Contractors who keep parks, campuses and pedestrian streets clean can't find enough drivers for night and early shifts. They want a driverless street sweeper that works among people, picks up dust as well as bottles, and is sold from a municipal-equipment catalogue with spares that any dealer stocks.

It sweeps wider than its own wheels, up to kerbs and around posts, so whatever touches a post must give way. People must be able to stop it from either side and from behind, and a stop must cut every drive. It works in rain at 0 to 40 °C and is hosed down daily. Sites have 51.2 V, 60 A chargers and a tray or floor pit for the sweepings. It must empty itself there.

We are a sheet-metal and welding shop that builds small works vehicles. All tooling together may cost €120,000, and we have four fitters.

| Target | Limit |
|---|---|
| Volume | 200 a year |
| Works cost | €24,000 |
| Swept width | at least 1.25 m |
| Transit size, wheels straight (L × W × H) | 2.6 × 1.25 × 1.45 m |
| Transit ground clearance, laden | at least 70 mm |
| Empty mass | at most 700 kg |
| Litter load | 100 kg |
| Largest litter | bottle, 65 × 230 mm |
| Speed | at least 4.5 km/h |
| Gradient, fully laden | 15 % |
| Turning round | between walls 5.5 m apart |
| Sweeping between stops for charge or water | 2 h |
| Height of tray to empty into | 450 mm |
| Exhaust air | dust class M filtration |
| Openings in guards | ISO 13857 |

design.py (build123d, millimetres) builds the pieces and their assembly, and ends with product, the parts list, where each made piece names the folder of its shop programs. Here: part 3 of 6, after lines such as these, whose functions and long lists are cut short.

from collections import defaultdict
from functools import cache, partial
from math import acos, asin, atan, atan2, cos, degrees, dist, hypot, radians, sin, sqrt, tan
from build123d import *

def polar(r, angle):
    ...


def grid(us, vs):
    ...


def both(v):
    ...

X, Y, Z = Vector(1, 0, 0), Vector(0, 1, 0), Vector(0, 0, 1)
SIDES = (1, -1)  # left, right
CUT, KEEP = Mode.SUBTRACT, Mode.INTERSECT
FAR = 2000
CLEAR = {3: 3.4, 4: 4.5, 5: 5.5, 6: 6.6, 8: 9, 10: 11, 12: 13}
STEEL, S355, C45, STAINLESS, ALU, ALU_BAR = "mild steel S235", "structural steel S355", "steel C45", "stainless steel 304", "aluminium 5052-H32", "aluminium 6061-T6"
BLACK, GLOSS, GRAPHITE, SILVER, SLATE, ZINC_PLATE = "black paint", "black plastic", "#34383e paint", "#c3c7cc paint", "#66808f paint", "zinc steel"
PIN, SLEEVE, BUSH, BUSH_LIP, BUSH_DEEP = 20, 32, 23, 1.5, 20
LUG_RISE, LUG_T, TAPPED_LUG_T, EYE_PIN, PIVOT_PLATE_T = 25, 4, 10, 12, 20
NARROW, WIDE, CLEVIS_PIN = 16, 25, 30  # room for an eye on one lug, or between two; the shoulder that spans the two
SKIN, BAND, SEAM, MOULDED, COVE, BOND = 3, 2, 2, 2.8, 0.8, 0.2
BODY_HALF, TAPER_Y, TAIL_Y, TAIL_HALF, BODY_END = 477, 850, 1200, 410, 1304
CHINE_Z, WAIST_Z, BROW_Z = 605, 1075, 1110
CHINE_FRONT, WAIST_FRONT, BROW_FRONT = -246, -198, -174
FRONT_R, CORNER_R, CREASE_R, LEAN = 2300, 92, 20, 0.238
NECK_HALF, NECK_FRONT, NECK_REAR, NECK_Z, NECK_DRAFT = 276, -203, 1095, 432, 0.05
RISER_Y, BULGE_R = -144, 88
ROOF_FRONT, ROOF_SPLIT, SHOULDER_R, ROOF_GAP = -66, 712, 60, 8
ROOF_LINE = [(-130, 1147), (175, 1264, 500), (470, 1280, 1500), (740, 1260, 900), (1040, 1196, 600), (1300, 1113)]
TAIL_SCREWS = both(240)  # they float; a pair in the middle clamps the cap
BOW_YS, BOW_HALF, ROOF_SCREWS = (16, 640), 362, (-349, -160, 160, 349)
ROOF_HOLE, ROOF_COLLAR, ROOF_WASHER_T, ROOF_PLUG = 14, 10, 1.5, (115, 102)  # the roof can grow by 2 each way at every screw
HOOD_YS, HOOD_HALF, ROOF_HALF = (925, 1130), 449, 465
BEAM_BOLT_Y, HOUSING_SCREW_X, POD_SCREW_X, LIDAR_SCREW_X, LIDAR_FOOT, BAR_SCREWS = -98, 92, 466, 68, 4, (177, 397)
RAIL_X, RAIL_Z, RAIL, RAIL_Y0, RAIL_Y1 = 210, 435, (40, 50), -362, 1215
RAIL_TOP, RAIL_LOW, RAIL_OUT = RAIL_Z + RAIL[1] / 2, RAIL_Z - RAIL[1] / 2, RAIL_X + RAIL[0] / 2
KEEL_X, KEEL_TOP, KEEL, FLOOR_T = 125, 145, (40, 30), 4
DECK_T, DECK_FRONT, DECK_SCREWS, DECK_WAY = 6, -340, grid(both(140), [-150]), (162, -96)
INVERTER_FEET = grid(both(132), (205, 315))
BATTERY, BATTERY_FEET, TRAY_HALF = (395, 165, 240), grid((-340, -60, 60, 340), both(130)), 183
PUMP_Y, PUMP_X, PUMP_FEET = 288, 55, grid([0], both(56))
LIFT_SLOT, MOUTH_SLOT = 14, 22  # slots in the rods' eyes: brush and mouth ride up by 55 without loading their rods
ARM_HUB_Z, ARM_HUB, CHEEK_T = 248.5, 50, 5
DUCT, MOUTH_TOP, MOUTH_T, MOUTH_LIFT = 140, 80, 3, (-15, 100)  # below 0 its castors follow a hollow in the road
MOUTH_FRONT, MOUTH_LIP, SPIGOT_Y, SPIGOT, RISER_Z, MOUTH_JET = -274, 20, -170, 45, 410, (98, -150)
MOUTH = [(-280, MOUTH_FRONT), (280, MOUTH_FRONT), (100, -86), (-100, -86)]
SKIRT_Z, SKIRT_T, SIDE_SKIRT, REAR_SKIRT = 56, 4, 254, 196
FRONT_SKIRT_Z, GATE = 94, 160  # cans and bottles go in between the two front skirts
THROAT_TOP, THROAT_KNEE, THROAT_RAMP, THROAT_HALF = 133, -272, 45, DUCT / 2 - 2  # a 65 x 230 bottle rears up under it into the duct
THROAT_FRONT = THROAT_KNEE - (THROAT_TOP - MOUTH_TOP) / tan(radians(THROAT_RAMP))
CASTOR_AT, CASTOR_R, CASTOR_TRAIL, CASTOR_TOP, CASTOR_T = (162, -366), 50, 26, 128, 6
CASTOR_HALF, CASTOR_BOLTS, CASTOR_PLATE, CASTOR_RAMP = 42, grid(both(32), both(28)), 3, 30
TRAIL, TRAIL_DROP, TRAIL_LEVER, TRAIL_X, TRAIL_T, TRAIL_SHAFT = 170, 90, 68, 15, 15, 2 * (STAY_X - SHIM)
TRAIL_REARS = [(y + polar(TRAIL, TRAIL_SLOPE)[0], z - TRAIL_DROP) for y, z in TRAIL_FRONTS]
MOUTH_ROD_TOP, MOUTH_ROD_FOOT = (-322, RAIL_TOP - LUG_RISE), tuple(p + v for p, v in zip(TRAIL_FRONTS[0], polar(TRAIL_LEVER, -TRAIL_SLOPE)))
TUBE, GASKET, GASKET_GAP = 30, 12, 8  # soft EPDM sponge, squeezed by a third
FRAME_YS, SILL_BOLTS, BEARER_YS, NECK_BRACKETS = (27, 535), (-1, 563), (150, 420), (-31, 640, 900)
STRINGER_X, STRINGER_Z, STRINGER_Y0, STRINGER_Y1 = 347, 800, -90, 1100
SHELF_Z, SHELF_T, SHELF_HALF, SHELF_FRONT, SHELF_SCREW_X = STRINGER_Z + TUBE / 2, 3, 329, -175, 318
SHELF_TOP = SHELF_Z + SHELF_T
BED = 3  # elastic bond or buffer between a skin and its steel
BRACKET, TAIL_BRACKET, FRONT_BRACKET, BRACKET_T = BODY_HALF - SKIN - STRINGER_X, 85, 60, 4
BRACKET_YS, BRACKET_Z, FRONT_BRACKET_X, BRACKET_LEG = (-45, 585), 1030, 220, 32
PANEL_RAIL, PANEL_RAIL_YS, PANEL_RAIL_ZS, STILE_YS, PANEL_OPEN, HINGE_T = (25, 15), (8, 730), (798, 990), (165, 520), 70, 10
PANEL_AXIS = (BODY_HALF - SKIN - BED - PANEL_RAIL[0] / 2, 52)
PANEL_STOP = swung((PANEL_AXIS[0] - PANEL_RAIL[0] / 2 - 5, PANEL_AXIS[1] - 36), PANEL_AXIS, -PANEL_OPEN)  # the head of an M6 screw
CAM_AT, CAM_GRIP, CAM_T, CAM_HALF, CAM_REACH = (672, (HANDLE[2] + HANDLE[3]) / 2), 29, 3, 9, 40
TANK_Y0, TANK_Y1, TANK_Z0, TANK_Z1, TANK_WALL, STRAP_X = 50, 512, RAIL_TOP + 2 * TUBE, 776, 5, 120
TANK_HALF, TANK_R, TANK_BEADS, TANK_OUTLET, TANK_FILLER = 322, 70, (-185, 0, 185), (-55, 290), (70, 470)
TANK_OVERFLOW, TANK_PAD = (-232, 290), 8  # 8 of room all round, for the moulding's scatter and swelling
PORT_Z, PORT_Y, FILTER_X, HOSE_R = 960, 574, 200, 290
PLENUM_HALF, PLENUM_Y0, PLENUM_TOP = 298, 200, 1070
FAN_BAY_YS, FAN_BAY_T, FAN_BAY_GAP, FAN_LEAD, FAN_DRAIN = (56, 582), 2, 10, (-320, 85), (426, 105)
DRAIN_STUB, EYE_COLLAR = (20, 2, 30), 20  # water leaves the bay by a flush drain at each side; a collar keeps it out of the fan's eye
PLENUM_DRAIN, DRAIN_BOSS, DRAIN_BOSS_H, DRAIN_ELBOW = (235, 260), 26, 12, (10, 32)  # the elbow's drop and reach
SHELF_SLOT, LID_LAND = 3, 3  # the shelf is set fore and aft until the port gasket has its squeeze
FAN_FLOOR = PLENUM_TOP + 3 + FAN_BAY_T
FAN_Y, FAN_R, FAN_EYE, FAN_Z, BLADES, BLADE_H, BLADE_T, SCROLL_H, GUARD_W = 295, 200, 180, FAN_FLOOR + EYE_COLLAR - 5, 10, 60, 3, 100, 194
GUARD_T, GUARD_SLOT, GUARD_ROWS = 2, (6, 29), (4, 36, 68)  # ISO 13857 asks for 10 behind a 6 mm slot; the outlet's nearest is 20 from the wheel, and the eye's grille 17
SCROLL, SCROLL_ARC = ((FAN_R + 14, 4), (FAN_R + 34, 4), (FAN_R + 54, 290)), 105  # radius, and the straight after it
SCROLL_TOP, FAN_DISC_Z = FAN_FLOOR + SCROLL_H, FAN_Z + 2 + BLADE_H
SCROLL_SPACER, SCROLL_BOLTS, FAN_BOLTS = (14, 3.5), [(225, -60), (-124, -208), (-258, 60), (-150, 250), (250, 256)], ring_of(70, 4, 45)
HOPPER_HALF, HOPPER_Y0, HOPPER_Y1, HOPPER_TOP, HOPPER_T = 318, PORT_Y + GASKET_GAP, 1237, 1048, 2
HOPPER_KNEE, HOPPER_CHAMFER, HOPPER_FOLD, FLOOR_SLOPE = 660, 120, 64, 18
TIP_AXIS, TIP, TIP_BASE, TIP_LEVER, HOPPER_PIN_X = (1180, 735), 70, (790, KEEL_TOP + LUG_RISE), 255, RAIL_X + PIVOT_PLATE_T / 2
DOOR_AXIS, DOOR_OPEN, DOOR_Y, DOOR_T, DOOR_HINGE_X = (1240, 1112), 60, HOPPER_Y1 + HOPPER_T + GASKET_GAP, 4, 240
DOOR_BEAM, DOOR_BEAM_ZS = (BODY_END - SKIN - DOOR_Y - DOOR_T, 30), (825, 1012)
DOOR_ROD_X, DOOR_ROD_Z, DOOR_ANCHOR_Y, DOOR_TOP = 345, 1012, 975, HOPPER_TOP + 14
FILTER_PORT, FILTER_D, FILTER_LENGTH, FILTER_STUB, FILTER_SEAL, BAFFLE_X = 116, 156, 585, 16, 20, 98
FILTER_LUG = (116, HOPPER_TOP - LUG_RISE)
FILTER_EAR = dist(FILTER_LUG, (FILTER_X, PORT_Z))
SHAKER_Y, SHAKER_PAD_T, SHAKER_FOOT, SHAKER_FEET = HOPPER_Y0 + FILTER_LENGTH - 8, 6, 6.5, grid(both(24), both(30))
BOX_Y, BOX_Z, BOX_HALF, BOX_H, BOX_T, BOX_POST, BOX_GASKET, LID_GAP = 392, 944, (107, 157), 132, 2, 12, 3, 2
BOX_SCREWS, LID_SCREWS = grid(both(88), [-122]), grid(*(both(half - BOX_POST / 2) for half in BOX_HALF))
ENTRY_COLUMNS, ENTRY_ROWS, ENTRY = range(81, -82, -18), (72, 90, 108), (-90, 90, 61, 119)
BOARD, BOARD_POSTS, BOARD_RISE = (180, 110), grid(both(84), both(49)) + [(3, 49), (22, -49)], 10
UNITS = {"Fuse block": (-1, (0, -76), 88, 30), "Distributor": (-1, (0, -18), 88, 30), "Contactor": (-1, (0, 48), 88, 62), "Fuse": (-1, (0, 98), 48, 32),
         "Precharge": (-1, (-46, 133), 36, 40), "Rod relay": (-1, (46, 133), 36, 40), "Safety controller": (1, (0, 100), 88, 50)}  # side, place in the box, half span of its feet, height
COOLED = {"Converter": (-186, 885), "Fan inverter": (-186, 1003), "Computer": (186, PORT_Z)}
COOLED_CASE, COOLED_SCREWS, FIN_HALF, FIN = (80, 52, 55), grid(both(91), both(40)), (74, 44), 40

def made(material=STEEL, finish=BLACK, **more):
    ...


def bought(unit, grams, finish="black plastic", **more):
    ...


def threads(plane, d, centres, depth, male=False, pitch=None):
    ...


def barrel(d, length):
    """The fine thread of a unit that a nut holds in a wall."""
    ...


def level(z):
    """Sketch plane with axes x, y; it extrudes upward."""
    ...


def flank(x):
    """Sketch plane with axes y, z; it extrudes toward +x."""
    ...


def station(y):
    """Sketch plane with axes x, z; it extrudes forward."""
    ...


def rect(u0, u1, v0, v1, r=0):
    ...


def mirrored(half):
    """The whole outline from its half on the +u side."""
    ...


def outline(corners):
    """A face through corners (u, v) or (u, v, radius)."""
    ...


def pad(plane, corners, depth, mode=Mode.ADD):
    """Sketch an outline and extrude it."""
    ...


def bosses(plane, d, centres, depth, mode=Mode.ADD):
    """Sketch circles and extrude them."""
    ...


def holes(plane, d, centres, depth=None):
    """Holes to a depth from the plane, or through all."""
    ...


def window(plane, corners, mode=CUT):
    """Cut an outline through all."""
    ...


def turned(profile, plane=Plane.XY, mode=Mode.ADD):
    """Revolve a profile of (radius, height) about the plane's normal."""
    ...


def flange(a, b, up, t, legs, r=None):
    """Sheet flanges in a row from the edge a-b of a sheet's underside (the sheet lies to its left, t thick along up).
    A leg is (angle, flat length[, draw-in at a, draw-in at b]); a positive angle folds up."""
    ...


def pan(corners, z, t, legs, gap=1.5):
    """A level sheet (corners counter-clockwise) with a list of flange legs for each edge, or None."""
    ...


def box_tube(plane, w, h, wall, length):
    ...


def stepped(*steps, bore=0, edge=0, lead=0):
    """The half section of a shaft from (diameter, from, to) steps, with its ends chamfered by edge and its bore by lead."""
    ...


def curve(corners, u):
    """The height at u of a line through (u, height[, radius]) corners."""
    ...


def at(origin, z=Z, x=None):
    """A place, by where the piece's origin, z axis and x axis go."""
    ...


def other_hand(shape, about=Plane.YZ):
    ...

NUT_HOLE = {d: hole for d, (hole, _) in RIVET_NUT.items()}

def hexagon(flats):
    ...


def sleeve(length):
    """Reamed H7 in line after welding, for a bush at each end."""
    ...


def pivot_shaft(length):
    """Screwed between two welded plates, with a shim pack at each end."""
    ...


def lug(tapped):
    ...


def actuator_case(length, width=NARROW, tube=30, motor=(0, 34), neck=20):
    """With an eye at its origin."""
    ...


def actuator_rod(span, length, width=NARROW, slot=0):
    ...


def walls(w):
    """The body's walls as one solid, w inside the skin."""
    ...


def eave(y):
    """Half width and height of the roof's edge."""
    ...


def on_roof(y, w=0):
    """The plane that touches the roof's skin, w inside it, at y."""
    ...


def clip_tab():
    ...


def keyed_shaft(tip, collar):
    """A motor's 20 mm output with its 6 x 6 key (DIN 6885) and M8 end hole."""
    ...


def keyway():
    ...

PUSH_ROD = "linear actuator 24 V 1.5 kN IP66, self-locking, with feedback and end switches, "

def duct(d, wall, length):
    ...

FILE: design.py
def mouth_walls():
    """The outside of the mouth's walls and of its front lip, each with its skirt's name and length."""
    edges = [(Vector(*MOUTH[k]), Vector(*MOUTH[(k + 1) % 4])) for k in (1, 2, 3)]
    planes = [Plane((a + b) / 2 + Z * SKIRT_Z, x_dir=b - a, z_dir=(b - a).cross(Z)) for a, b in edges]
    planes += [Plane((x, MOUTH_FRONT, FRONT_SKIRT_Z), x_dir=X, z_dir=-Y) for x in both((GATE + REAR_SKIRT) / 2)]
    return [(plane.offset(2 * MOUTH_T), name, SIDE_SKIRT if name == "Side" else REAR_SKIRT) for plane, name in zip(planes, ("Side", "Rear", "Side", "Front", "Front"))]


def skirt_screws(length):
    return grid(both(length / 2 - 40), [0])


@made()
def make_mouth():
    half = THROAT_HALF + MOUTH_T + 0.2
    with BuildPart() as part:
        pan(MOUTH, MOUTH_TOP - MOUTH_T, MOUTH_T, [None, *3 * [[(-90, 30)]]], gap=2.5)
        for lip in ((MOUTH[0][0] + 24, -half), (half, MOUTH[1][0] - 24)):
            flange(*[(x, MOUTH_FRONT, MOUTH_TOP - MOUTH_T) for x in lip], Z, MOUTH_T, [(90, MOUTH_LIP)])
        window(Plane.XY, mirrored([(half, THROAT_FRONT), (half, SPIGOT_Y + half, half)]))
        holes(Plane.XY, CLEAR[12], [MOUTH_JET])
        for plane, _, length in mouth_walls():
            holes(plane, NUT_HOLE[5], skirt_screws(length), -4)
    return part.part


@made()
def make_throat_wall():
    """A U that stands in the hood's cut-out; ahead of the hood its cheeks come down beside the gate."""
    low, top = MOUTH_TOP - MOUTH_T, THROAT_TOP - MOUTH_T
    knee = MOUTH_T * tan(radians(THROAT_RAMP / 2))
    cheek = [(SPIGOT_Y, low), (SPIGOT_Y, top), (THROAT_KNEE - knee, top, MOUTH_T), (THROAT_FRONT - knee, low), (THROAT_FRONT + 20, 44, 10), (MOUTH_FRONT - 12, 44, 5), (MOUTH_FRONT, low, 5)]
    with BuildPart() as part:
        for s in SIDES:
            pad(flank(s * THROAT_HALF), cheek, s * MOUTH_T)
        flange((THROAT_HALF, SPIGOT_Y, low), (THROAT_HALF, SPIGOT_Y, top), X, MOUTH_T, [(-180, 2)], THROAT_HALF)
    return part.part

@made()
def make_throat_roof():
    half, ramp = THROAT_HALF + MOUTH_T + 2, (THROAT_TOP - MOUTH_TOP) / sin(radians(THROAT_RAMP))
    with BuildPart() as part:
        pad(level(THROAT_TOP), mirrored([(half, THROAT_KNEE), (half, SPIGOT_Y + half, half)]), -MOUTH_T)
        flange(*[(x, THROAT_KNEE, THROAT_TOP - MOUTH_T) for x in both(-half)], Z, MOUTH_T, [(-THROAT_RAMP, round(ramp) - 2)])
        holes(Plane.XY, 2 * THROAT_HALF, [(0, SPIGOT_Y)])
    return part.part


def strip(length, low, t):
    with BuildPart() as part:
        pad(Plane.XY, rect(-length / 2, length / 2, low, 10, 2), t)
        holes(Plane.XY, CLEAR[5], skirt_screws(length))
    return part.part


@made("rubber", "black rubber")
def make_side_skirt():
    return strip(SIDE_SKIRT, 6 - SKIRT_Z, SKIRT_T)


@made("rubber", "black rubber")
def make_rear_skirt():
    return strip(REAR_SKIRT, 6 - SKIRT_Z, SKIRT_T)


@made("rubber", "black rubber")
def make_front_skirt():
    return strip(REAR_SKIRT, 20 - FRONT_SKIRT_Z, SKIRT_T)


@made(STAINLESS, "stainless steel")
def make_side_clamp_strip():
    return strip(SIDE_SKIRT, -10, 2)


@made(STAINLESS, "stainless steel")
def make_rear_clamp_strip():
    return strip(REAR_SKIRT, -10, 2)


@made()
def make_mouth_spigot():
    return duct(DUCT, 2, SPIGOT)


@made()
def make_riser():
    return duct(DUCT, 2, 108)


def worm_band(plane):
    bosses(plane, DUCT + 7.6, [(0, 0)], 12)
    pad(plane, rect(DUCT / 2, DUCT / 2 + 14, -12, 12, 3), 12)


@bought("concertina suction hose 140 bore, polyurethane-coated fabric on a wire helix, with cuffs and their worm-drive bands", 490, "black fabric", material="fabric")
def make_mouth_hose():
    foot, folds = THROAT_TOP + SPIGOT, 20
    rings = [(SPIGOT_Y + (RISER_Y - SPIGOT_Y) * k / folds, foot + (RISER_Z - foot) * k / folds, 3 * (k % 2)) for k in range(folds + 1)]
    rings = [(SPIGOT_Y, foot - 36, 0), *rings, (RISER_Y, RISER_Z + 36, 0)]
    with BuildPart() as part:
        for y, z, screw in ((SPIGOT_Y, foot - 24, X + Y), (RISER_Y, RISER_Z + 12, -Y)):
            worm_band(Plane((0, y, z), x_dir=screw))
        for r, mode in ((DUCT / 2 + 3, Mode.ADD), (DUCT / 2 - 0.2, CUT)):
            loft([Face(Wire.make_circle(r - fold, Plane((0, y, z)))) for y, z, fold in rings], ruled=True, mode=mode)
    return part.part


@made(S355)
def make_mouth_mast():
    y, high = TRAIL_REARS[1]
    with BuildPart() as part:
        pad(Plane.YZ, [(y - 17, THROAT_TOP, 5), (THROAT_KNEE + 44, THROAT_TOP), (y + 17, high + 17, 16), (y - 17, high + 17, 16)], DECK_T)
        holes(Plane.YZ, 10.5, TRAIL_REARS)
    return part.part


@made(S355)
def make_trailing_link():
    with BuildPart() as part:
        pad(Plane.YZ, rect(SLEEVE / 2, TRAIL - SLEEVE / 2, -14, 14), TRAIL_T)
        holes(Plane.YZ, 10, [(TRAIL_LEVER, 0)])
    return part.part


@made(C45, ZINC_PLATE)
def make_link_shaft():
    return pivot_shaft(TRAIL_SHAFT)


@made()
def make_castor_bracket():
    """A ramp from the mouth's top, which bears on its front lip."""
    c, s = polar(1, CASTOR_RAMP)
    ramp = (CASTOR_TOP - MOUTH_TOP - 3 * CASTOR_T * (1 - c)) / s
    toe = MOUTH_FRONT - MOUTH_T + 2 * CASTOR_T * s + (MOUTH_T + MOUTH_LIP - 2 * CASTOR_T * (1 - c)) * c / s
    with BuildPart() as part:
        pan([p[:2] for p in rect(-CASTOR_HALF, CASTOR_HALF, toe, toe + 30)], MOUTH_TOP, CASTOR_T, [[(CASTOR_RAMP, ramp), (-CASTOR_RAMP, 83)], None, None, None])
        holes(Plane((0, CASTOR_AT[1], 0)), CLEAR[6], CASTOR_BOLTS)
    return part.part


CASTOR = "swivel castor 100 mm, polyurethane wheel, top plate for 4 x M6"


@bought(CASTOR, 200, ZINC_PLATE)
def make_castor_stem():
    with BuildPart() as part:
        turned(stepped((30, -18, -14.1), (16, -14.1, -6), (44, -6, 0)), level(CASTOR_TOP))
        pad(level(CASTOR_TOP), rect(-CASTOR_HALF, CASTOR_HALF, -37, 37, 6), -CASTOR_PLATE)
        holes(Plane.XY, CLEAR[6], CASTOR_BOLTS)
    return part.part


@bought(CASTOR, 300, "blackened steel")
def make_castor_fork():
    top = CASTOR_TOP - 6.1
    with BuildPart() as part:
        pad(flank(-21), [(-26, top), (-24, top - 16), (CASTOR_TRAIL - 8, CASTOR_R - 12, 8), (CASTOR_TRAIL + 14, CASTOR_R - 12, 8), (28, top)], 42)
        window(Plane.XZ, rect(-17, 17, 0, CASTOR_TOP - 14))
        holes(Plane.XY, 16.1, [(0, 0)])
        bosses(flank(-24), 10, [(CASTOR_TRAIL, CASTOR_R)], 48)
    return part.part


@bought(CASTOR, 280, "dark grey plastic")
def make_castor_wheel():
    with BuildPart() as part:
        half = [(5.05, 16.7), (14, 16.7), (16, 8), (36, 8), (38, 15), (CASTOR_R, 15, 8)]
        turned(half + [(p[0], -p[1], *p[2:]) for p in half[::-1]], Plane((0, CASTOR_TRAIL, CASTOR_R), z_dir=X))
    return part.part


@bought(PUSH_ROD + "50 stroke, slotted eye", 850, BLACK)
def make_mouth_actuator():
    return actuator_case(135)


@bought(PUSH_ROD + "50 stroke, slotted eye", 150, "steel")
def make_mouth_rod():
    return actuator_rod(dist(MOUTH_ROD_TOP, MOUTH_ROD_FOOT), 155, slot=MOUTH_SLOT)


# ---------------------------------------------------------------- body frame

def frame_tube(plane, length, wall=2):
    box_tube(plane, TUBE, TUBE, wall, length)


@made()
def make_sill():
    with BuildPart() as part:
        frame_tube(station(SILL_BOLTS[1] + 15), SILL_BOLTS[1] - SILL_BOLTS[0] + 30, 3)
        holes(Plane.XY, CLEAR[10], grid([0], SILL_BOLTS), -TUBE)
        holes(Plane.XY, 18, grid([0], SILL_BOLTS), TUBE)
    return part.part


def plain_tube(length):
    with BuildPart() as part:
        frame_tube(level(-length / 2), length)
        holes(Plane.YZ, 4.5, [(0, 0)], 20)  # vent
    return part.part


@made()
def make_lower_post():
    return plain_tube(STRINGER_Z - RAIL_TOP - 1.5 * TUBE)


@made()
def make_tank_bearer():
    return plain_tube(500)


@made()
def make_cross_tube():
    with BuildPart() as part:
        frame_tube(flank(TUBE / 2 - STRINGER_X), 2 * STRINGER_X - TUBE, 3)
        holes(Plane.XY, NUT_HOLE[6], grid(both(SHELF_SCREW_X), [0]), 20)
    return part.part


def on_wall(y, reach):
    """The place of a bracket whose screw stands reach inside the left wall, at y."""
    point, normal = max(walls(SKIN).find_intersection_points(Axis((0, y, SHELF_Z + 20), X)), key=lambda hit: hit[0].X)
    out = Vector(normal.X, normal.Y).normalized()
    return at(Vector(point.X, y, SHELF_Z) - out * reach, Z, out)


def wall_brackets():
    return [on_wall(y, BRACKET) for y in BRACKET_YS] + [on_wall(1075, TAIL_BRACKET)]


def front_bracket():
    """The place of the left bracket between shelf and front shell."""
    point, normal = min(walls(SKIN).find_intersection_points(Axis((FRONT_BRACKET_X, 0, SHELF_TOP + 2 * BRACKET_T), Y)), key=lambda hit: hit[0].Y)
    out = Vector(normal.X, normal.Y).normalized()
    return at(Vector(point.X, point.Y, SHELF_TOP) - out * FRONT_BRACKET, Z, out)


@made()
def make_left_stringer():
    with BuildPart() as part:
        frame_tube(station(STRINGER_Y1), STRINGER_Y1 - STRINGER_Y0, 3)
        holes(Plane.XY, NUT_HOLE[6], [(p.position.X - STRINGER_X, p.position.Y) for p in wall_brackets()], 20)
    return part.part


@made()
def make_right_stringer():
    return other_hand(make_left_stringer())


def bow_plane(k):
    return on_roof(BOW_YS[k]).offset(-SKIN - TUBE / 2)


def post_y(k):
    return round(bow_plane(k).offset(-TUBE / 2).origin.Y)


def roof_post(k):
    with BuildPart() as part:
        frame_tube(Plane((0, post_y(k), SHELF_Z)), 500, 3)
        pad(bow_plane(k).offset(-TUBE / 2), rect(-99, 99, -99, 99), 300, CUT)
        if k:
            holes(station(post_y(k)), NUT_HOLE[6], [(0, BRACKET_Z)], -20)
    return part.part


@made()
def make_front_post():
    return roof_post(0)


@made()
def make_rear_post():
    return roof_post(1)


@made()
def make_roof_bow():
    with BuildPart() as part:
        frame_tube(flank(-BOW_HALF), 2 * BOW_HALF, 3)
        holes(Plane.XY, NUT_HOLE[6], grid(ROOF_SCREWS, [0]), 20)
    return part.part


@made()
def make_beam_arm():
    with BuildPart() as part:
        frame_tube(station(post_y(0) - TUBE / 2), post_y(0) - TUBE / 2 - BEAM_BOLT_Y + 14, 3)
        holes(Plane.XY, NUT_HOLE[6], [(0, BEAM_BOLT_Y)], 20)
    return part.part


def bracket(reach, angle, leg, half=20):
    """Screwed down through a slot at its origin; its leg, reach away, is set to the skin."""
    edge = reach - 2 * BRACKET_T / sin(radians(abs(angle)))
    with BuildPart() as part:
        pan([(-14, -half), (edge, -half), (edge, half), (-14, half)], 0, BRACKET_T, [None, [(angle, leg)], None, None])
        with BuildSketch() as slot:
            SlotOverall(CLEAR[6] + 6, CLEAR[6])
        extrude(slot.sketch, BRACKET_T, mode=CUT)
    return part.part


FRONT_LEAN = degrees(atan((WAIST_FRONT - CHINE_FRONT) / (WAIST_Z - CHINE_Z)))
NECK_LEAN, NECK_LEG, NECK_BRACKET_T = degrees(atan(NECK_DRAFT)), 24, 3
NECK_FOLD = NECK_HALF - RAIL_X - SKIN - NECK_BRACKET_T * NECK_DRAFT - (BED + 2 * NECK_BRACKET_T) * hypot(1, NECK_DRAFT)


@made(STAINLESS, "stainless steel")
def make_skin_bracket():
    return bracket(BRACKET - BED, 90, BRACKET_LEG)


@made(STAINLESS, "stainless steel")
def make_tail_bracket():
    return bracket(TAIL_BRACKET - BED, 90, BRACKET_LEG)


@made(STAINLESS, "stainless steel")
def make_front_bracket():
    return bracket(FRONT_BRACKET - BED, 90 + FRONT_LEAN, BRACKET_LEG)


@made(STAINLESS, "stainless steel")
def make_neck_bracket():
    with BuildPart() as part:
        pan([(-16, -12), (NECK_FOLD, -12), (NECK_FOLD, 12), (-16, 12)], 0, NECK_BRACKET_T, [None, [(-90 - NECK_LEAN, NECK_LEG)], None, None])
        holes(Plane.XY, ROOF_HOLE, [(0, 0)])
    return part.part


def bed(width, height):
    with BuildPart() as part:
        pad(Plane.YZ, rect(-width / 2, width / 2, -height / 2, height / 2, 3), BED)
    return part.part


@bought("elastic polyurethane adhesive, a bed 3 thick", 4, "black rubber", material="rubber")
def make_bond_pad():
    return bed(38, BRACKET_LEG - 2)


@bought("elastic polyurethane adhesive, a small bed 3 thick", 2, "black rubber", material="rubber")
def make_neck_pad():
    return bed(24, NECK_LEG - 2)


@bought("elastic polyurethane adhesive, a bead 3 thick", 25, "black rubber", material="rubber")
def make_bond_strip():
    return bed(PANEL_RAIL_YS[1] - PANEL_RAIL_YS[0] - 20, PANEL_RAIL[1] - 6)


@bought("EPDM buffer pad 38 x 30 x 3, adhesive", 4, "black rubber", material="rubber EPDM")
def make_buffer_pad():
    return bed(38, BRACKET_LEG - 2)


@made()
def make_panel_rail():
    with BuildPart() as part:
        box_tube(station(PANEL_RAIL_YS[1]), *PANEL_RAIL, 2, PANEL_RAIL_YS[1] - PANEL_RAIL_YS[0])
        holes(Plane.XY, EYE_PIN + 0.2, [(0, PANEL_AXIS[1])])
    return part.part


@made()
def make_panel_stile():
    low, high = PANEL_RAIL_ZS
    with BuildPart() as part:
        box_tube(level(low + PANEL_RAIL[1]), *PANEL_RAIL, 2, high - low - PANEL_RAIL[1])
        holes(Plane.XZ, 4.5, [(0, low + 40)], 20)  # vent
    return part.part


@made()
def make_hinge_arm():
    (x, y), root, front = PANEL_AXIS, STRINGER_X + TUBE / 2, post_y(0) - 13
    with BuildPart() as part:
        pad(Plane.XY, [(root, front), (root + 34, y - 22, 20), (x + 12, y - 12, 11), (x + 12, y + 12, 11), (root + 44, y + 16, 20), (root, front + 26)], -HINGE_T)
        holes(Plane.XY, 10, [PANEL_AXIS])
        holes(Plane.XY, 6, [PANEL_STOP])
    return part.part


@made()
def make_door_striker():
    """The lock's cam drops into its flared notch."""
    root, x, z, half = STRINGER_X + TUBE / 2, BODY_HALF + BOND - CAM_GRIP - CAM_T / 2, CAM_AT[1] - CAM_HALF, CAM_T / 2 + 0.3
    notch = [(x + u, z + v) for u, v in ((half + 2.5, 20), (half, 10), (half, 0), (-half, 0), (-half, 10), (-half - 2.5, 20))]
    with BuildPart() as part:
        pad(Plane.XZ, [(root, z - 14), (x + 10, z - 14, 4), (x + 10, z + 20, 2), *notch, (root, z + 20)], -3)
    return part.part


@made()
def make_switch_arm():
    """Its switch senses the upper rail of the shut service door."""
    with BuildPart() as part:
        pad(Plane.XY, [(STRINGER_X + TUBE / 2, -12), (PANEL_AXIS[0] + 12, -12, 8), (PANEL_AXIS[0] + 12, 12, 8), (STRINGER_X + TUBE / 2, 12)], CHEEK_T)
        holes(Plane.XY, 12.2, [(PANEL_AXIS[0], 0)])
    return part.part


def tank_section(room):
    return rect(0, TANK_HALF + room, TANK_Z0 - room, TANK_Z1, TANK_R + room)


@made()
def make_tank_saddle():
    out = TANK_HALF + TANK_PAD + 10
    with BuildPart() as part:
        pad(Plane.XZ, [(200, TANK_Z0 - 28), (290, TANK_Z0 - 28, 20), (out, TANK_Z0 + 20, 20), (out, TANK_Z0 + 60, 4), (200, TANK_Z0 + 60)], 5)
        window(Plane.XZ, tank_section(TANK_PAD))
    return part.part


@bought("soft EPDM sponge edge strip 8 high, adhesive, cut to length", 4, "black rubber", material="foam")
def make_tank_pad():
    with BuildPart() as part:
        pad(Plane.XZ, rect(TANK_HALF - TANK_R + 10, TANK_HALF + 20, TANK_Z0 - 20, TANK_Z0 + 60), 5)
        window(Plane.XZ, tank_section(TANK_PAD), KEEP)
        window(Plane.XZ, tank_section(0))
    return part.part


@bought("EPDM sponge strip 22 x 8, adhesive, cut to 180", 6, "black rubber", material="foam")
def make_tank_buffer():
    with BuildPart() as part:
        pad(Plane.XY, rect(-11, 11, -90, 90, 2), TANK_PAD)
    return part.part


def tank_body(w):
    middle, half = (TANK_Y0 + TANK_Y1) / 2, (TANK_Y1 - TANK_Y0) / 2 - w
    with BuildPart() as part:
        pad(station(middle + half), mirrored([(TANK_HALF - w, TANK_Z0 + w, TANK_R - w), (TANK_HALF - w, TANK_Z1 - w, 40 - w)]), 2 * half)
        fillet([e for f in part.faces().filter_by(Axis.Y) for e in f.edges()], 24 - w)
        holes(Plane.XZ, 100 + 2 * w, grid(TANK_BEADS, (TANK_Z0 - 45, TANK_Z1 + 45)))
    return part.part


@made("HDPE", "white plastic")
def make_water_tank():
    with BuildPart() as part:
        add(tank_body(0))
        add(tank_body(TANK_WALL), mode=CUT)
        holes(level(TANK_Z0), 20, [TANK_OUTLET, TANK_FILLER, TANK_OVERFLOW], 8)
    return part.part


@bought("spin-weld tank fitting 20 mm with hose tail", 10, "white plastic", material="HDPE")
def make_water_fitting():
    with BuildPart() as part:
        turned(stepped((20, -8, 0), (28, 0, 4), (13, 4, 18), bore=8, edge=0.6))
    return part.part


@bought("spin-weld tank fitting 20 mm with standpipe, as vent and overflow", 35, "white plastic", material="HDPE")
def make_overflow_pipe():
    with BuildPart() as part:
        turned(stepped((19, TANK_Z0 - TANK_Z1 + 20, -8), (20, -8, 0), (28, 0, 4), (19, 4, 18), bore=15, edge=0.6))
    return part.part


@bought("filler coupling with check valve and hose tail, M20 x 1 bulkhead", 40, "brass", threads=barrel(20, 10))
def make_filler_coupling():
    with BuildPart() as part:
        turned(stepped((13, -24, -10), (20, -10, 0), (28, 0, 4), (16, 4, 18), bore=8, edge=0.6))
    return part.part


@bought("webbing lashing strap 25 mm with cam buckle", 90, "black fabric", material="fabric")
def make_tank_strap():
    with BuildPart() as part:
        for g, mode in ((1.5, Mode.ADD), (0, CUT)):
            low = TANK_Z0 - TUBE - g
            pad(flank(-12.5), [(BEARER_YS[0] - 15, low, 5), (BEARER_YS[1] + 15, low, 5), (TANK_Y1 + g, TANK_Z0 + 3 - g, 24), (TANK_Y1 + g, TANK_Z1 + g, 24 + g),
                               (TANK_Y0 - g, TANK_Z1 + g, 24 + g), (TANK_Y0 - g, TANK_Z0 + 3 - g, 24)], 25, mode)
    return part.part


# ---------------------------------------------------------------- air path and fan

def box_frame(side):
    """A box's floor on the plenum's side wall; z points out, y rearward."""
    return at((side * PLENUM_HALF, BOX_Y, BOX_Z), X * side, -Z * side)


def cooled_frame(name):
    x, z = COOLED[name]
    return at((x, PLENUM_Y0, z), -Y, X)


def unit_feet(side):
    return [(u + f, v) for s, (u, v), span, _ in UNITS.values() if s == side for f in both(span)]


@made()
def make_shelf():
    with BuildPart() as part:
        pad(Plane.XY, mirrored([(86, 6, 40), (86, SHELF_FRONT, 5), (SHELF_HALF, SHELF_FRONT, 30), (SHELF_HALF, PORT_Y, 5)]), SHELF_T)
        with BuildSketch() as slots:
            with Locations(*grid(both(SHELF_SCREW_X), FRAME_YS)):
                SlotOverall(CLEAR[6] + 2 * SHELF_SLOT, CLEAR[6], rotation=90)
        extrude(slots.sketch, SHELF_T, mode=CUT)
        holes(Plane.XY, DRAIN_BOSS + 0.3, grid(both(PLENUM_DRAIN[0]), PLENUM_DRAIN[1:]))
        for s in SIDES:
            holes(Plane.XY, NUT_HOLE[6], [(s * front_bracket().position.X, front_bracket().position.Y)])
    return part.part


@made()
def make_drain_boss():
    """Welded in flush with the plenum's floor."""
    with BuildPart() as part:
        turned(stepped((DRAIN_BOSS, -DRAIN_BOSS_H, 0), bore=16, edge=0.5))
    return part.part


@bought("drain elbow M16 with duckbill valve and hose tail", 15, material="PA6", threads=threads(Plane.XY, 16, [(0, 0)], 1 - DRAIN_BOSS_H, True))
def make_drain_elbow():
    """The suction holds its valve shut; water runs off when the fan stops."""
    drop, reach = DRAIN_ELBOW
    with BuildPart() as part:
        turned(stepped((16, 1 - DRAIN_BOSS_H, 0), (22, 0, drop + 8), edge=0.6))
        bosses(Plane.YZ, 13, [(0, drop)], reach)
        holes(level(drop + 5), 10, [(0, 0)], -FAR)
        holes(Plane.YZ, 9, [(0, drop)], reach)
    return part.part


@made()
def make_plenum_wall():
    half, t = PLENUM_HALF - 4, 2
    with BuildPart() as part:
        pad(station(PLENUM_Y0 + t), rect(-half, half, SHELF_TOP, PLENUM_TOP), t)
        for s in SIDES:
            flange(*[(s * half, PLENUM_Y0 + t, z) for z in (SHELF_TOP, PLENUM_TOP)][::s], -Y, t, [(-90, PORT_Y - PLENUM_Y0 - 3 * t)])
        holes(Plane.XZ, DUCT + 0.4, [(0, PORT_Z)])
        for s in SIDES:
            holes(Plane(box_frame(s)), NUT_HOLE[5], BOX_SCREWS + unit_feet(s), -t)
        for name in COOLED:
            window(Plane(cooled_frame(name)), rect(-FIN_HALF[0] - 2, FIN_HALF[0] + 2, -FIN_HALF[1] - 2, FIN_HALF[1] + 2, 3))
            holes(Plane(cooled_frame(name)), NUT_HOLE[5], COOLED_SCREWS, -t)
    return part.part


def ports():
    holes(Plane.XZ, DUCT - 4, [(0, PORT_Z)])
    holes(Plane.XZ, FILTER_PORT, grid(both(FILTER_X), [PORT_Z]))


@made()
def make_port_plate():
    with BuildPart() as part:
        pad(station(PORT_Y), rect(-PLENUM_HALF - 18, PLENUM_HALF + 18, SHELF_TOP, PLENUM_TOP), 2)
        ports()
    return part.part


@made("foam", "black rubber")
def make_port_gasket():
    with BuildPart() as part:
        pad(Plane.XZ, rect(-314, 314, -88, 88, 8), -GASKET)
        holes(Plane.XZ, DUCT, [(0, 0)])
        holes(Plane.XZ, FILTER_PORT + 8, grid(both(FILTER_X), [0]))
    return part.part


@made()
def make_inlet_pipe():
    return duct(DUCT, 2, PORT_Y - RISER_Y - HOSE_R - 6)


@bought("wire-reinforced polyurethane suction hose, 140 bore", 1100, "dark grey rubber", material="TPU")
def make_suction_hose():
    bend_z, ring = PORT_Z - HOSE_R, [(DUCT + 6, Mode.ADD), (DUCT - 0.4, CUT)]
    with BuildPart() as part:
        with BuildSketch(Plane((0, RISER_Y, bend_z))):
            for d, mode in ring:
                Circle(d / 2, mode=mode)
        revolve(axis=Axis((0, RISER_Y + HOSE_R, bend_z), -X), revolution_arc=90)
        for d, mode in ring:
            bosses(level(bend_z), d, [(0, RISER_Y)], 482 - bend_z, mode)
            bosses(station(RISER_Y + HOSE_R), d, [(0, PORT_Z)], -44, mode)
    return part.part


@bought("worm-drive hose clip 140-160", 45, "stainless steel", flexible=True)
def make_hose_clip():
    with BuildPart() as part:
        worm_band(level(-6))
        holes(Plane.XY, DUCT + 6, [(0, 0)])
    return part.part


@made()
def make_plenum_lid():
    """Under the fan's eye it is a fixed grille, which keeps out a hand that reaches in through the ports."""
    r, w = FAN_EYE / 2 - FAN_BAY_T, GUARD_SLOT[0] / 2
    slots = [(u, sqrt(r ** 2 - (abs(u) + w) ** 2)) for u in range(-80, 81, GUARD_SLOT[0] + GUARD_T)]
    with BuildPart() as part:
        pad(Plane.XY, mirrored([(145, -236, 40), (PLENUM_HALF + 6, -115, 30), (PLENUM_HALF + 6, PORT_Y + LID_LAND - FAN_Y, 5)]), 3)
        extrude([outline(rect(u - w, u + w, *ends)) for u, v in slots for ends in ((-v, -GUARD_T / 2), (GUARD_T / 2, v))], 3, Z, mode=CUT)
        holes(Plane.XY, NUT_HOLE[6], SCROLL_BOLTS)
    return part.part


def bay_section(y, gap, foot):
    """The body's section at y from the height foot upward, a gap inside its skin."""
    (x, z), top, w = eave(y), curve(ROOF_LINE, y), SKIN + gap
    top, reach = top - w * hypot(1, curve(ROOF_LINE, y + 1) - top), x + z - w * hypot(1, 1, sum(eave(y + 1)) - x - z)
    knee = (reach - BODY_HALF + w - LEAN * WAIST_Z) / (1 - LEAN)
    return mirrored([(BODY_HALF - w, foot), (reach - knee, knee, 10), (reach - top, top, SHOULDER_R - w)])


@made(ALU, "aluminium")
def make_fan_bay():
    """Walls off the room under the roof, so that the exhaust leaves by the vents of both sides and the eaves, and rain from them stays off the electrics."""
    t, half, (front, rear) = FAN_BAY_T, BODY_HALF - SKIN - FAN_BAY_GAP, FAN_BAY_YS
    with BuildPart() as part:
        pan([p[:2] for p in rect(-half, half, front + 2 * t, rear - 2 * t)], FAN_FLOOR - t, t, 2 * [[(90, t)], None])
        for y in (front + t, rear):
            pad(station(y), bay_section(y - t / 2, FAN_BAY_GAP, FAN_FLOOR + 2 * t), t)
        holes(Plane((0, FAN_Y, FAN_FLOOR)), FAN_EYE + 0.4, [(0, 0)], -t)
        holes(Plane((0, FAN_Y, FAN_FLOOR)), CLEAR[6], SCROLL_BOLTS, -t)
        holes(level(FAN_FLOOR), 22.5, [FAN_LEAD], -t)
        holes(level(FAN_FLOOR), DRAIN_STUB[0] + 0.3, grid(both(FAN_DRAIN[0]), FAN_DRAIN[1:]), -t)
    return part.part


@made("aluminium 6063-T6", "aluminium")
def make_eye_collar():
    """Welded tight into the bay's floor; it reaches into the impeller's shroud."""
    return duct(FAN_EYE, FAN_BAY_T, FAN_BAY_T + EYE_COLLAR)


@made("aluminium 6063-T6", "aluminium")
def make_drain_stub():
    return duct(*DRAIN_STUB)


@bought("push-on edge seal with a soft EPDM sponge bulb, cut to length", 260, "black rubber", material="foam")
def make_bay_seal():
    (front, rear), inside, grip = FAN_BAY_YS, BODY_HALF - SKIN, FAN_BAY_GAP + 6
    with BuildPart() as part:  # as the skins squeeze it
        for y in (front + FAN_BAY_T / 2, rear - FAN_BAY_T / 2):
            pad(station(y + 2.5), bay_section(y, 0, FAN_FLOOR - 4), 5)
            pad(station(y + 2.5), bay_section(y, grip, FAN_FLOOR - 5), 5, CUT)
        for s in SIDES:
            pad(station(rear), [(s * x, FAN_FLOOR + h) for x, h in ((inside - grip, -5), (inside, -5), (inside - 2, 10), (inside - grip, 10))], rear - front)
        add(make_fan_bay(), mode=CUT)
    return part.part


@bought("gland IP68 for 13 to 16 mm, M22 x 1", 15, threads=barrel(22, 7))
def make_cable_gland():
    with BuildPart() as part:
        turned(stepped((22, -7, 0), (26, 0, 20), edge=0.8))
        pad(Plane.XY, hexagon(27), 5)
        holes(Plane.XY, 16.2, [(0, 0)])
    return part.part


def scroll_stations():
    """Where each arc of the scroll starts, and where the wall ends, with the way outward there."""
    stations = [(Vector(*polar(SCROLL[0][0], 45)), Vector(*polar(1, 45)))]
    for r, run in SCROLL:
        point, before = stations[-1]
        out = before.rotate(Axis.Z, -SCROLL_ARC)
        stations.append((point + (out - before) * r + out.cross(Z) * run, out))
    return stations


@made()
def make_scroll_wall():
    t, up, (point, out) = 2, Z * SCROLL_H, scroll_stations()[0]
    with BuildPart() as part:
        extrude(Face(Wire.make_polygon([point, point + out * t, point + out * t + up, point + up])), 10, Z.cross(out))
        for (r, run), (point, out) in zip(SCROLL, scroll_stations()):
            flange(point + up, point, out, t, [(-SCROLL_ARC, run)], r)
    return part.part


def fan_guards():
    """The places of two guards that stand in a V over the outlet, from the tongue to the end of the scroll."""
    (tongue, _), *_, (end, _) = scroll_stations()
    half = (end - tongue) / 2
    apex = tongue + half + half.normalized().cross(Z) * sqrt(GUARD_W ** 2 - half.length ** 2)
    return [at(tongue, Z, apex - tongue), at(apex, Z, end - apex)]


@made()
def make_fan_guard():
    w, h = GUARD_SLOT
    with BuildPart() as part:
        pad(Plane.XZ, rect(5, GUARD_W - 2, 1, SCROLL_H), -GUARD_T)
        extrude([Plane.XZ * outline(rect(x, x + w, z, z + h)) for x, z in grid(range(12, GUARD_W - 10, w + GUARD_T), GUARD_ROWS)], GUARD_T, Y, mode=CUT)
    return part.part


@made()
def make_scroll_spacer():
    return duct(*SCROLL_SPACER, SCROLL_H)


@made()
def make_scroll_top():
    with BuildPart() as part:
        pad(Plane.XY, [(244, -232, 170), (244, 0, 40), (342, 76, 20), (PLENUM_HALF + 6, 282, 5), (-276, 282, 170), (-276, -232, 170)], 3)
        holes(Plane.XY, 60.4, [(0, 0)])
        holes(Plane.XY, CLEAR[8], FAN_BOLTS)
        holes(Plane.XY, CLEAR[6], SCROLL_BOLTS)
    return part.part


@made(ALU, "aluminium")
def make_impeller_disc():
    with BuildPart() as part:
        turned(stepped((2 * FAN_R, 0, 3), bore=40.2))
    return part.part


@made(ALU, "aluminium")
def make_impeller_shroud():
    with BuildPart() as part:
        turned(stepped((2 * FAN_R, 0, 2), bore=FAN_EYE + 6))
    return part.part


@made(ALU, "aluminium")
def make_impeller_blade():
    with BuildPart() as part:
        pad(Plane.XZ, rect(-2, 6, 0, BLADE_H), BLADE_T)
        flange((6, 0, 0), (6, 0, BLADE_H), -Y, BLADE_T, [(-39, 6)], 180)
    return part.part


@made(ALU_BAR, "aluminium")
def make_impeller_hub():
    with BuildPart() as part:
        turned(stepped((70, -26, 0), (40, 0, 8), bore=PIN, edge=1, lead=0.5))
        keyway()
    return part.part


FAN_MOTOR = "axial-flux brushless motor 48 V 2.2 kW 3500 rpm, sealed bearings"


@bought(FAN_MOTOR, 7500, "aluminium", threads=threads(Plane.XY, 8, FAN_BOLTS, 16))
def make_fan_motor():
    with BuildPart() as part:
        turned(stepped((60, -3, 0), *[(190 - 14 * (k % 2), 7 * k, 7 * k + 7) for k in range(9)]))
        turned(stepped((20.1, -4, 9.9), (40.1, 9.9, 26.1)), mode=CUT)
        holes(Plane.XY, 8, FAN_BOLTS, 16)
    return part.part


FAN_TIP = FAN_DISC_Z - 25 - SCROLL_TOP - 3


@bought(FAN_MOTOR, 350, "steel", threads=threads(level(FAN_TIP), 8, [(0, 0)], 20))
def make_fan_shaft():
    with BuildPart() as part:
        add(keyed_shaft(FAN_TIP, 10))
        bosses(level(FAN_TIP + 33), 28, [(0, 0)], 5)
    return part.part


# ---------------------------------------------------------------- hopper

def floor_plane():
    """The underside of the hopper's floor: x across, y up the slope from its lowest bend, z inward."""
    r = 2 * HOPPER_T
    centre = Vector(0, HOPPER_Y0 + r, HOPPER_KNEE) + Vector(0, *polar(HOPPER_CHAMFER, HOPPER_FOLD - 90))
    inward = Vector(0, *polar(1, 90 + FLOOR_SLOPE))
    return Plane(centre - inward * r, x_dir=X, z_dir=inward)


def on_floor(along, up=0):
    return tuple(floor_plane().from_local_coords((0, along, up)))[1:]


FLOOR_LENGTH = (HOPPER_Y1 - floor_plane().origin.Y) / cos(radians(FLOOR_SLOPE))
LIP_Z = on_floor(FLOOR_LENGTH)[1]
TIP_EYE = on_floor(TIP_LEVER, -KEEL[0] - LUG_RISE)

@made(STAINLESS, "stainless steel")
def make_hopper_floor():
    y = HOPPER_Y0 + HOPPER_T
    with BuildPart() as part:
        pad(station(y), rect(-HOPPER_HALF, HOPPER_HALF, HOPPER_KNEE, HOPPER_TOP), HOPPER_T)
        ports()
        flange((-HOPPER_HALF, y, HOPPER_KNEE), (HOPPER_HALF, y, HOPPER_KNEE), -Y, HOPPER_T, [(-HOPPER_FOLD, HOPPER_CHAMFER), (HOPPER_FOLD - 90 - FLOOR_SLOPE, FLOOR_LENGTH)])
    return part.part


@made(STAINLESS, "stainless steel")
def make_hopper_side():
    with BuildPart() as part:
        pad(Plane.YZ, [(HOPPER_Y0, HOPPER_TOP), (HOPPER_Y0, HOPPER_KNEE - 6, 4), (*on_floor(-2, -4), 4), (HOPPER_Y1, LIP_Z - 4), (HOPPER_Y1, HOPPER_TOP)], HOPPER_T)
    return part.part


@made(STAINLESS, "stainless steel")
def make_hopper_top():
    with BuildPart() as part:
        pad(level(HOPPER_TOP), rect(-HOPPER_HALF - HOPPER_T, HOPPER_HALF + HOPPER_T, HOPPER_Y0, HOPPER_Y1), HOPPER_T)
    return part.part


@made(STAINLESS, "stainless steel")
def make_deflector():
    with BuildPart() as part:
        pan([(-BAFFLE_X, 800), (BAFFLE_X, 800), (BAFFLE_X, 840), (-BAFFLE_X, 840)], HOPPER_TOP - 2, 2, [None, None, [(-50, 210)], None])
    return part.part


@made(STAINLESS, "stainless steel")
def make_baffle():
    """Keeps the inlet's jet off a filter: the air must turn under it, and drops its load."""
    with BuildPart() as part:
        pad(Plane.YZ, [(HOPPER_Y0 + 5, HOPPER_TOP), (HOPPER_Y0 + 5, 872, 4), (984, 872, 12), (984, HOPPER_TOP)], HOPPER_T)
    return part.part


@made(STAINLESS, "stainless steel")
def make_hopper_bearer():
    with BuildPart() as part:
        pad(Plane.YZ, [on_floor(60), on_floor(60, -12), (*on_floor(TIP_LEVER - 40, -50), 30), (*on_floor(FLOOR_LENGTH - 39, -50), 20), on_floor(FLOOR_LENGTH - 39)], 6)
        holes(Plane.YZ, SLEEVE + 0.3, [TIP_AXIS])
    return part.part


@made(STAINLESS, "stainless steel")
def make_hopper_beam():
    with BuildPart() as part:
        box_tube(flank(-HOPPER_PIN_X - 27), KEEL[0], KEEL[0], 3, 2 * HOPPER_PIN_X + 54)
        holes(Plane.XY, 4.5, [(100, 0)], -25)  # vent
    return part.part


@made(STAINLESS, "stainless steel")
def make_filter_stub():
    """On the inside of the hopper's wall, whose outside stays flat for the port gasket."""
    return duct(FILTER_PORT + 2 * HOPPER_T, HOPPER_T, FILTER_STUB)


CARTRIDGE = "washable filter cartridge 156 x 585, 2.3 m2 of water-repellent pleated polyester, dust class M, with radial seal and ear"


@bought(CARTRIDGE, 1300, "white plastic")
def make_filter():
    """It draws out through the door to be hosed."""
    with BuildPart() as part:
        pad(level(FILTER_SEAL), [polar(FILTER_D / 2 - 0.5 - 17 * (k % 2), 7.5 * k) for k in range(48)], FILTER_LENGTH - FILTER_SEAL)
        bosses(level(FILTER_LENGTH), FILTER_D, [(0, 0)], 4)
        pad(level(FILTER_LENGTH), rect(0, FILTER_EAR + 14, -14, 14, 13), 4)
        holes(Plane.XY, FILTER_PORT, [(0, 0)], FILTER_LENGTH)
        holes(Plane.XY, CLEAR[10], [(FILTER_EAR, 0)])
    return part.part


@bought(CARTRIDGE, 110, "black rubber", material="rubber")
def make_filter_seal():
    with BuildPart() as part:  # it is stretched by 1.5 over the stub
        turned(stepped((FILTER_D, 3, FILTER_SEAL), bore=FILTER_PORT + 2 * HOPPER_T - 1.5, lead=2))
    return part.part


@made(STAINLESS, "stainless steel")
def make_shaker_pad():
    """On the hopper's top, over the lugs from which both filters hang."""
    with BuildPart() as part:
        pad(Plane.XY, rect(*both(-FILTER_LUG[0] - 20), -40, 40, 12), SHAKER_PAD_T)
        holes(Plane.XY, 5, SHAKER_FEET)
    return part.part


@bought("filter shaker: enclosed vibrator 24 V 30 W, 200 N, IP66", 950, "aluminium")
def make_shaker():
    with BuildPart() as part:
        pad(Plane.XY, rect(-32, 32, -38, 38, 6), SHAKER_FOOT)
        pad(Plane.XY, rect(-32, 32, -14, 14), 20)
        turned(stepped((48, -56, -36), (44, -36, 36), (48, 36, 56), edge=3), Plane((0, 0, 30), z_dir=X))
        holes(Plane.XY, CLEAR[5], SHAKER_FEET)
    return part.part


@bought("knurled thumb screw DIN 464 M10 x 15, stainless", 90, "stainless steel", threads=threads(Plane.XY, 10, [(0, 0)], -15, True))
def make_thumb_screw():
    with BuildPart() as part:
        turned(stepped((10, -15, 0), (20, 0, 15), (36, 15, 23), edge=0.8))
    return part.part


def hood_stay(y, nuts=()):
    top, t = on_roof(y).offset(-SKIN - BED), 3
    centre = top.from_local_coords((0, -20, -2 * t))
    with BuildPart() as part:
        pad(top, rect(-200, 200, -20, 20), -t)
        flange(*[top.from_local_coords((x, -20, -t)) for x in (-200, 200)], top.z_dir, t, [(-90 - top.z_dir.get_angle(Z), centre.Z - HOPPER_TOP - HOPPER_T)])
        for x in nuts:
            holes(top, NUT_HOLE[5], [(x, 0)], -4)
    return part.part


@made(STAINLESS, "stainless steel")
def make_front_hood_stay():
    return hood_stay(HOOD_YS[0], both(LIDAR_SCREW_X))


@made(STAINLESS, "stainless steel")
def make_rear_hood_stay():
    return hood_stay(HOOD_YS[1])


@bought("round spacer 5.3 x 15, 3 long", 4, "stainless steel", material=STAINLESS)
def make_hood_spacer():
    with BuildPart() as part:  # the rear lidar's screws tighten on it
        turned(stepped((15, 0, BED), bore=5.3))
    return part.part


@made(STAINLESS, "stainless steel")
def make_door_post():
    (y, z), foot = DOOR_AXIS, HOPPER_TOP + HOPPER_T
    with BuildPart() as part:
        pad(Plane.YZ, [(y - 42, foot), (y - 4, foot), (y - 4, foot + 22, 10), (y + 14, z - 14, 10), (y + 14, z + 14, 13), (y - 12, z + 14, 13)], -TAPPED_LUG_T)
        holes(Plane.YZ, 10, [DOOR_AXIS])
    return part.part


@made(STAINLESS, "stainless steel")
def make_door_hinge():
    (y, z), back, foot = DOOR_AXIS, DOOR_Y + DOOR_T, DOOR_BEAM_ZS[1] + DOOR_BEAM[1] / 2
    with BuildPart() as part:
        pad(Plane.YZ, [(back, foot), (back + 16, foot), (back + 16, z + 6, 20), (y - 15, z + 16, 12), (y - 15, z - 15, 12), (back, z - 22, 6)], 15)
        holes(Plane.YZ, EYE_PIN + 0.2, [DOOR_AXIS])
    return part.part


@made(STAINLESS, "stainless steel")
def make_door():
    with BuildPart() as part:
        pad(station(DOOR_Y), rect(-DOOR_ROD_X - 5, DOOR_ROD_X + 5, round(LIP_Z) - 14, DOOR_TOP, 10), -DOOR_T)
    return part.part


@made("foam", "black rubber")
def make_door_gasket():
    with BuildPart() as part:
        for g, mode in ((6, Mode.ADD), (-4, CUT)):
            pad(station(DOOR_Y), rect(-HOPPER_HALF - g, HOPPER_HALF + g, round(LIP_Z) - 4 - g, HOPPER_TOP + g, 4), GASKET, mode)
    return part.part


@made(STAINLESS, "stainless steel")
def make_hopper_rim():
    """The face on which the door's gasket seals; it lies flush with the floor."""
    with BuildPart() as part:
        for g, mode in ((8, Mode.ADD), (-6, CUT)):
            pad(station(HOPPER_Y1), rect(-HOPPER_HALF - g, HOPPER_HALF + g, round(LIP_Z) - 4 - g, HOPPER_TOP + g, 3), -HOPPER_T, mode)
    return part.part


@made(STAINLESS, "stainless steel")
def make_door_beam():
    with BuildPart() as part:
        box_tube(flank(5 - DOOR_ROD_X), *DOOR_BEAM, 2, 2 * DOOR_ROD_X - 10)
        holes(Plane.XZ, NUT_HOLE[6], grid((0, *TAIL_SCREWS), [0]), -DOOR_BEAM[0])
    return part.part


@made(STAINLESS, "stainless steel")
def make_hopper_sleeve():
    return sleeve(ARM_HUB)


@made(STAINLESS, "stainless steel")
def make_hopper_lug():
    return lug(False)


@made(STAINLESS, "stainless steel")
def make_tapped_hopper_lug():
    return lug(True)


@made(STAINLESS, "stainless steel")
def make_hopper_clip_tab():
    return clip_tab()


@made(STAINLESS, "stainless steel")
def make_anchor_doubler():
    with BuildPart() as part:
        pad(Plane.YZ, rect(-60, 60, -34, 34, 12), 6)
        holes(Plane.YZ, 30.3, [(0, 0)])
    return part.part


@made(STAINLESS, "stainless steel")
def make_anchor_boss():
    with BuildPart() as part:
        turned(stepped((30, 0, DOOR_ROD_X - HOPPER_HALF - HOPPER_T), bore=10, edge=1))
    return part.part


@bought(PUSH_ROD + "100 stroke", 1000, BLACK)
def make_door_actuator():
    return actuator_case(205)


@bought(PUSH_ROD + "100 stroke", 180, "steel")
def make_door_rod():
    return actuator_rod(DOOR_Y - LUG_RISE - DOOR_ANCHOR_Y, 210)


TIP_ROD = "linear actuator 24 V 5 kN IP66, self-locking, with driver, feedback and end switches, CAN, 300 stroke"


@bought(TIP_ROD, 4200, BLACK)
def make_tip_actuator():
    return actuator_case(420, WIDE, 48, (54, 0), 34)


@bought(TIP_ROD, 900, "steel")
def make_tip_rod():
    return actuator_rod(dist(TIP_BASE, TIP_EYE), 410, WIDE)


# ---------------------------------------------------------------- electrics

CHARGE_FUSE, CHARGE_FEET = Plane((-176, BATTERY[1], 150), x_dir=X, z_dir=Y), grid(both(48), [0])  # on the battery's charging terminals


@bought("LiFePO4 battery 51.2 V 230 Ah in steel case, with BMS, thermistors, 250 A fuse, key-switched isolator and precharge", 105000, BLACK,
        threads=threads(Plane.XY, 10, BATTERY_FEET, 20) + threads(CHARGE_FUSE, 5, CHARGE_FEET, -12))
def make_battery():
    x, y, z = BATTERY
    with BuildPart() as part:
        pad(Plane.XY, rect(-x, x, -y, y, 12), z)
        holes(Plane.XY, 10, BATTERY_FEET, 20)
        holes(CHARGE_FUSE, 5, CHARGE_FEET, -12)
    return part.part


@bought("traction inverter 48 V 100 A with CAN and brake output", 1900, "aluminium")
def make_traction_inverter():
    with BuildPart() as part:
        pad(Plane.XZ, rect(-142, 142, 192, 328, 8), -6)
        pad(Plane.XZ, rect(-112, 112, 196, 324, 10), -52)
        holes(Plane.XZ, CLEAR[6], INVERTER_FEET)
    return part.part


def pump(height):
    with BuildPart() as part:
        pad(Plane.XY, rect(-36, 36, -66, 66, 8), 6)
        pad(Plane.XY, rect(-40, 40, -42, 42, 8), 60)
        bosses(Plane.XY, 70, [(0, 0)], height)
        holes(Plane.XY, CLEAR[6], PUMP_FEET)
    return part.part


@bought("electro-hydraulic brake unit 12 V 200 W with reservoir, CAN", 2800, "aluminium")
def make_brake_pump():
    return pump(170)


@bought("diaphragm water pump 24 V 40 W with strainer and valve", 1200)
def make_water_pump():
    return pump(140)


def tray(half_x, half_y, z, angle, height, gap):
    x, y = half_x - 2 * BOX_T, half_y - 2 * BOX_T
    pan([(-x, -y), (x, -y), (x, y), (-x, y)], z, BOX_T, 4 * [[(angle, height - 2 * BOX_T)]], gap)


def electrical_box(side):
    """IP65: a post is welded tight into each corner."""
    with BuildPart() as part:
        tray(*BOX_HALF, 0, 90, BOX_H, BOX_POST - 2 * BOX_T)
        for x, y in LID_SCREWS:
            window(Plane.XY, rect(x - BOX_POST / 2, x + BOX_POST / 2, y - BOX_POST / 2, y + BOX_POST / 2))
        holes(Plane.XY, CLEAR[5], BOX_SCREWS + unit_feet(side))
        pad(station(-BOX_HALF[1]), rect(*ENTRY, 5), -BOX_T, CUT)
        if side > 0:
            holes(Plane.XY, 4.2, BOARD_POSTS)
    return part.part


@made(ALU_BAR, "aluminium")
def make_box_post():
    with BuildPart() as part:
        pad(Plane.XY, rect(*2 * both(-BOX_POST / 2)), BOX_H)
        holes(level(BOX_H), 5, [(0, 0)], -15)
    return part.part


@made(ALU, "aluminium")
def make_control_box():
    return electrical_box(1)


@made(ALU, "aluminium")
def make_power_box():
    return electrical_box(-1)


@made(ALU, "aluminium")
def make_box_lid():
    with BuildPart() as part:
        tray(BOX_HALF[0] + 2 * BOX_T, BOX_HALF[1] + 2 * BOX_T, BOX_H + LID_GAP, -90, 13, 1)
        holes(Plane.XY, CLEAR[5], LID_SCREWS)
    return part.part


@made("foam", "black rubber")
def make_box_gasket():
    x, y = BOX_HALF
    with BuildPart() as part:
        for g, mode in ((0, Mode.ADD), (BOX_POST, CUT)):
            pad(level(BOX_H + LID_GAP), rect(g - x, x - g, g - y, y - g, 3), -BOX_GASKET, mode)
        holes(Plane.XY, CLEAR[5], LID_SCREWS)
    return part.part


@bought("snap-in grommet plate IP65 with 30 membranes for cables of 3 to 12 mm", 90, "black rubber", material="rubber EPDM")
def make_grommet():
    x0, x1, z0, z1 = ENTRY
    with BuildPart() as part:
        for y, lip, t in ((0, 3, 3), (BOX_T, 0, BOX_T), (BOX_T + 2, 1, 2)):
            pad(station(y - BOX_HALF[1]), rect(x0 - lip, x1 + lip, z0 - lip, z1 + lip, 5 + lip), t)
        holes(Plane.XZ, 13, grid(ENTRY_COLUMNS, ENTRY_ROWS))
    return part.part


def footed(span, half_y, height):
    with BuildPart() as part:
        pad(Plane.XY, rect(-span - 8, span + 8, -11, 11, 4), 4)
        pad(Plane.XY, rect(10 - span, span - 10, -half_y, half_y, 4), height)
        holes(Plane.XY, CLEAR[5], grid(both(span), [0]))
    return part.part


def boxed(name, half_y):
    *_, span, height = UNITS[name]
    return footed(span, half_y, height)


def finned():
    x, y, z = COOLED_CASE
    with BuildPart() as part:
        pad(Plane.XY, rect(-x - 20, x + 20, -y - 3, y + 3, 6), 4)
        pad(Plane.XY, rect(-x, x, -y, y, 6), z)
        extrude([outline(rect(u, u + 4, -FIN_HALF[1], FIN_HALF[1])) for u in range(-FIN_HALF[0], FIN_HALF[0], 12)], FIN, -Z)
        holes(Plane.XY, CLEAR[5], COOLED_SCREWS)
    return part.part


@bought("fuse 200 A 80 V in holder", 150)
def make_fuse():
    return boxed("Fuse", 15)


@bought("fuse 80 A 80 V in a sealed two-pole terminal cover", 140)
def make_charge_fuse():
    return footed(CHARGE_FEET[0][0], 20, 30)


@bought("twin safety contactor 48 V 200 A, 24 V coils, with mirror contacts", 900)
def make_contactor():
    *_, span, height = UNITS["Contactor"]
    base = footed(span, 28, 20)
    with BuildPart() as part:
        add(base)
        bosses(Plane.XY, 54, grid(both(38), [0]), height)
    return part.part


@bought("precharge unit 48 V: relay with 24 V coil and mirror contact, resistor 22 ohm 50 W", 160)
def make_precharge():
    return boxed("Precharge", 15)


@bought("twin safety relay, two force-guided poles of 24 V 20 A, 24 V coils", 180, "yellow plastic")
def make_rod_relay():
    return boxed("Rod relay", 15)


@bought("distributor 48 V 200 A: busbars, eight fused ways and a CAN junction", 600)
def make_distributor():
    return boxed("Distributor", 30)


@bought("blade fuse block 24 V and 12 V, six ways and a return bar", 200)
def make_fuse_block():
    return boxed("Fuse block", 20)


THROUGH_WALL = ", IP67, with gasket and through-wall heat sink"


@bought("DC-DC converter 48 V to 24 V 25 A and 12 V 30 A" + THROUGH_WALL, 1800, "aluminium")
def make_converter():
    return finned()


@bought("fan inverter 48 V 70 A with CAN" + THROUGH_WALL, 1600, "aluminium")
def make_fan_inverter():
    return finned()


@bought("driving computer 12 V 60 W with Ethernet switch, router, GNSS receiver and inertial unit" + THROUGH_WALL, 1800, "aluminium")
def make_computer():
    return finned()


@bought("two-channel safety and vehicle controller 24 V with CAN, 2 A outputs, remote stop and speaker", 400, "yellow plastic")
def make_safety_controller():
    return boxed("Safety controller", 30)
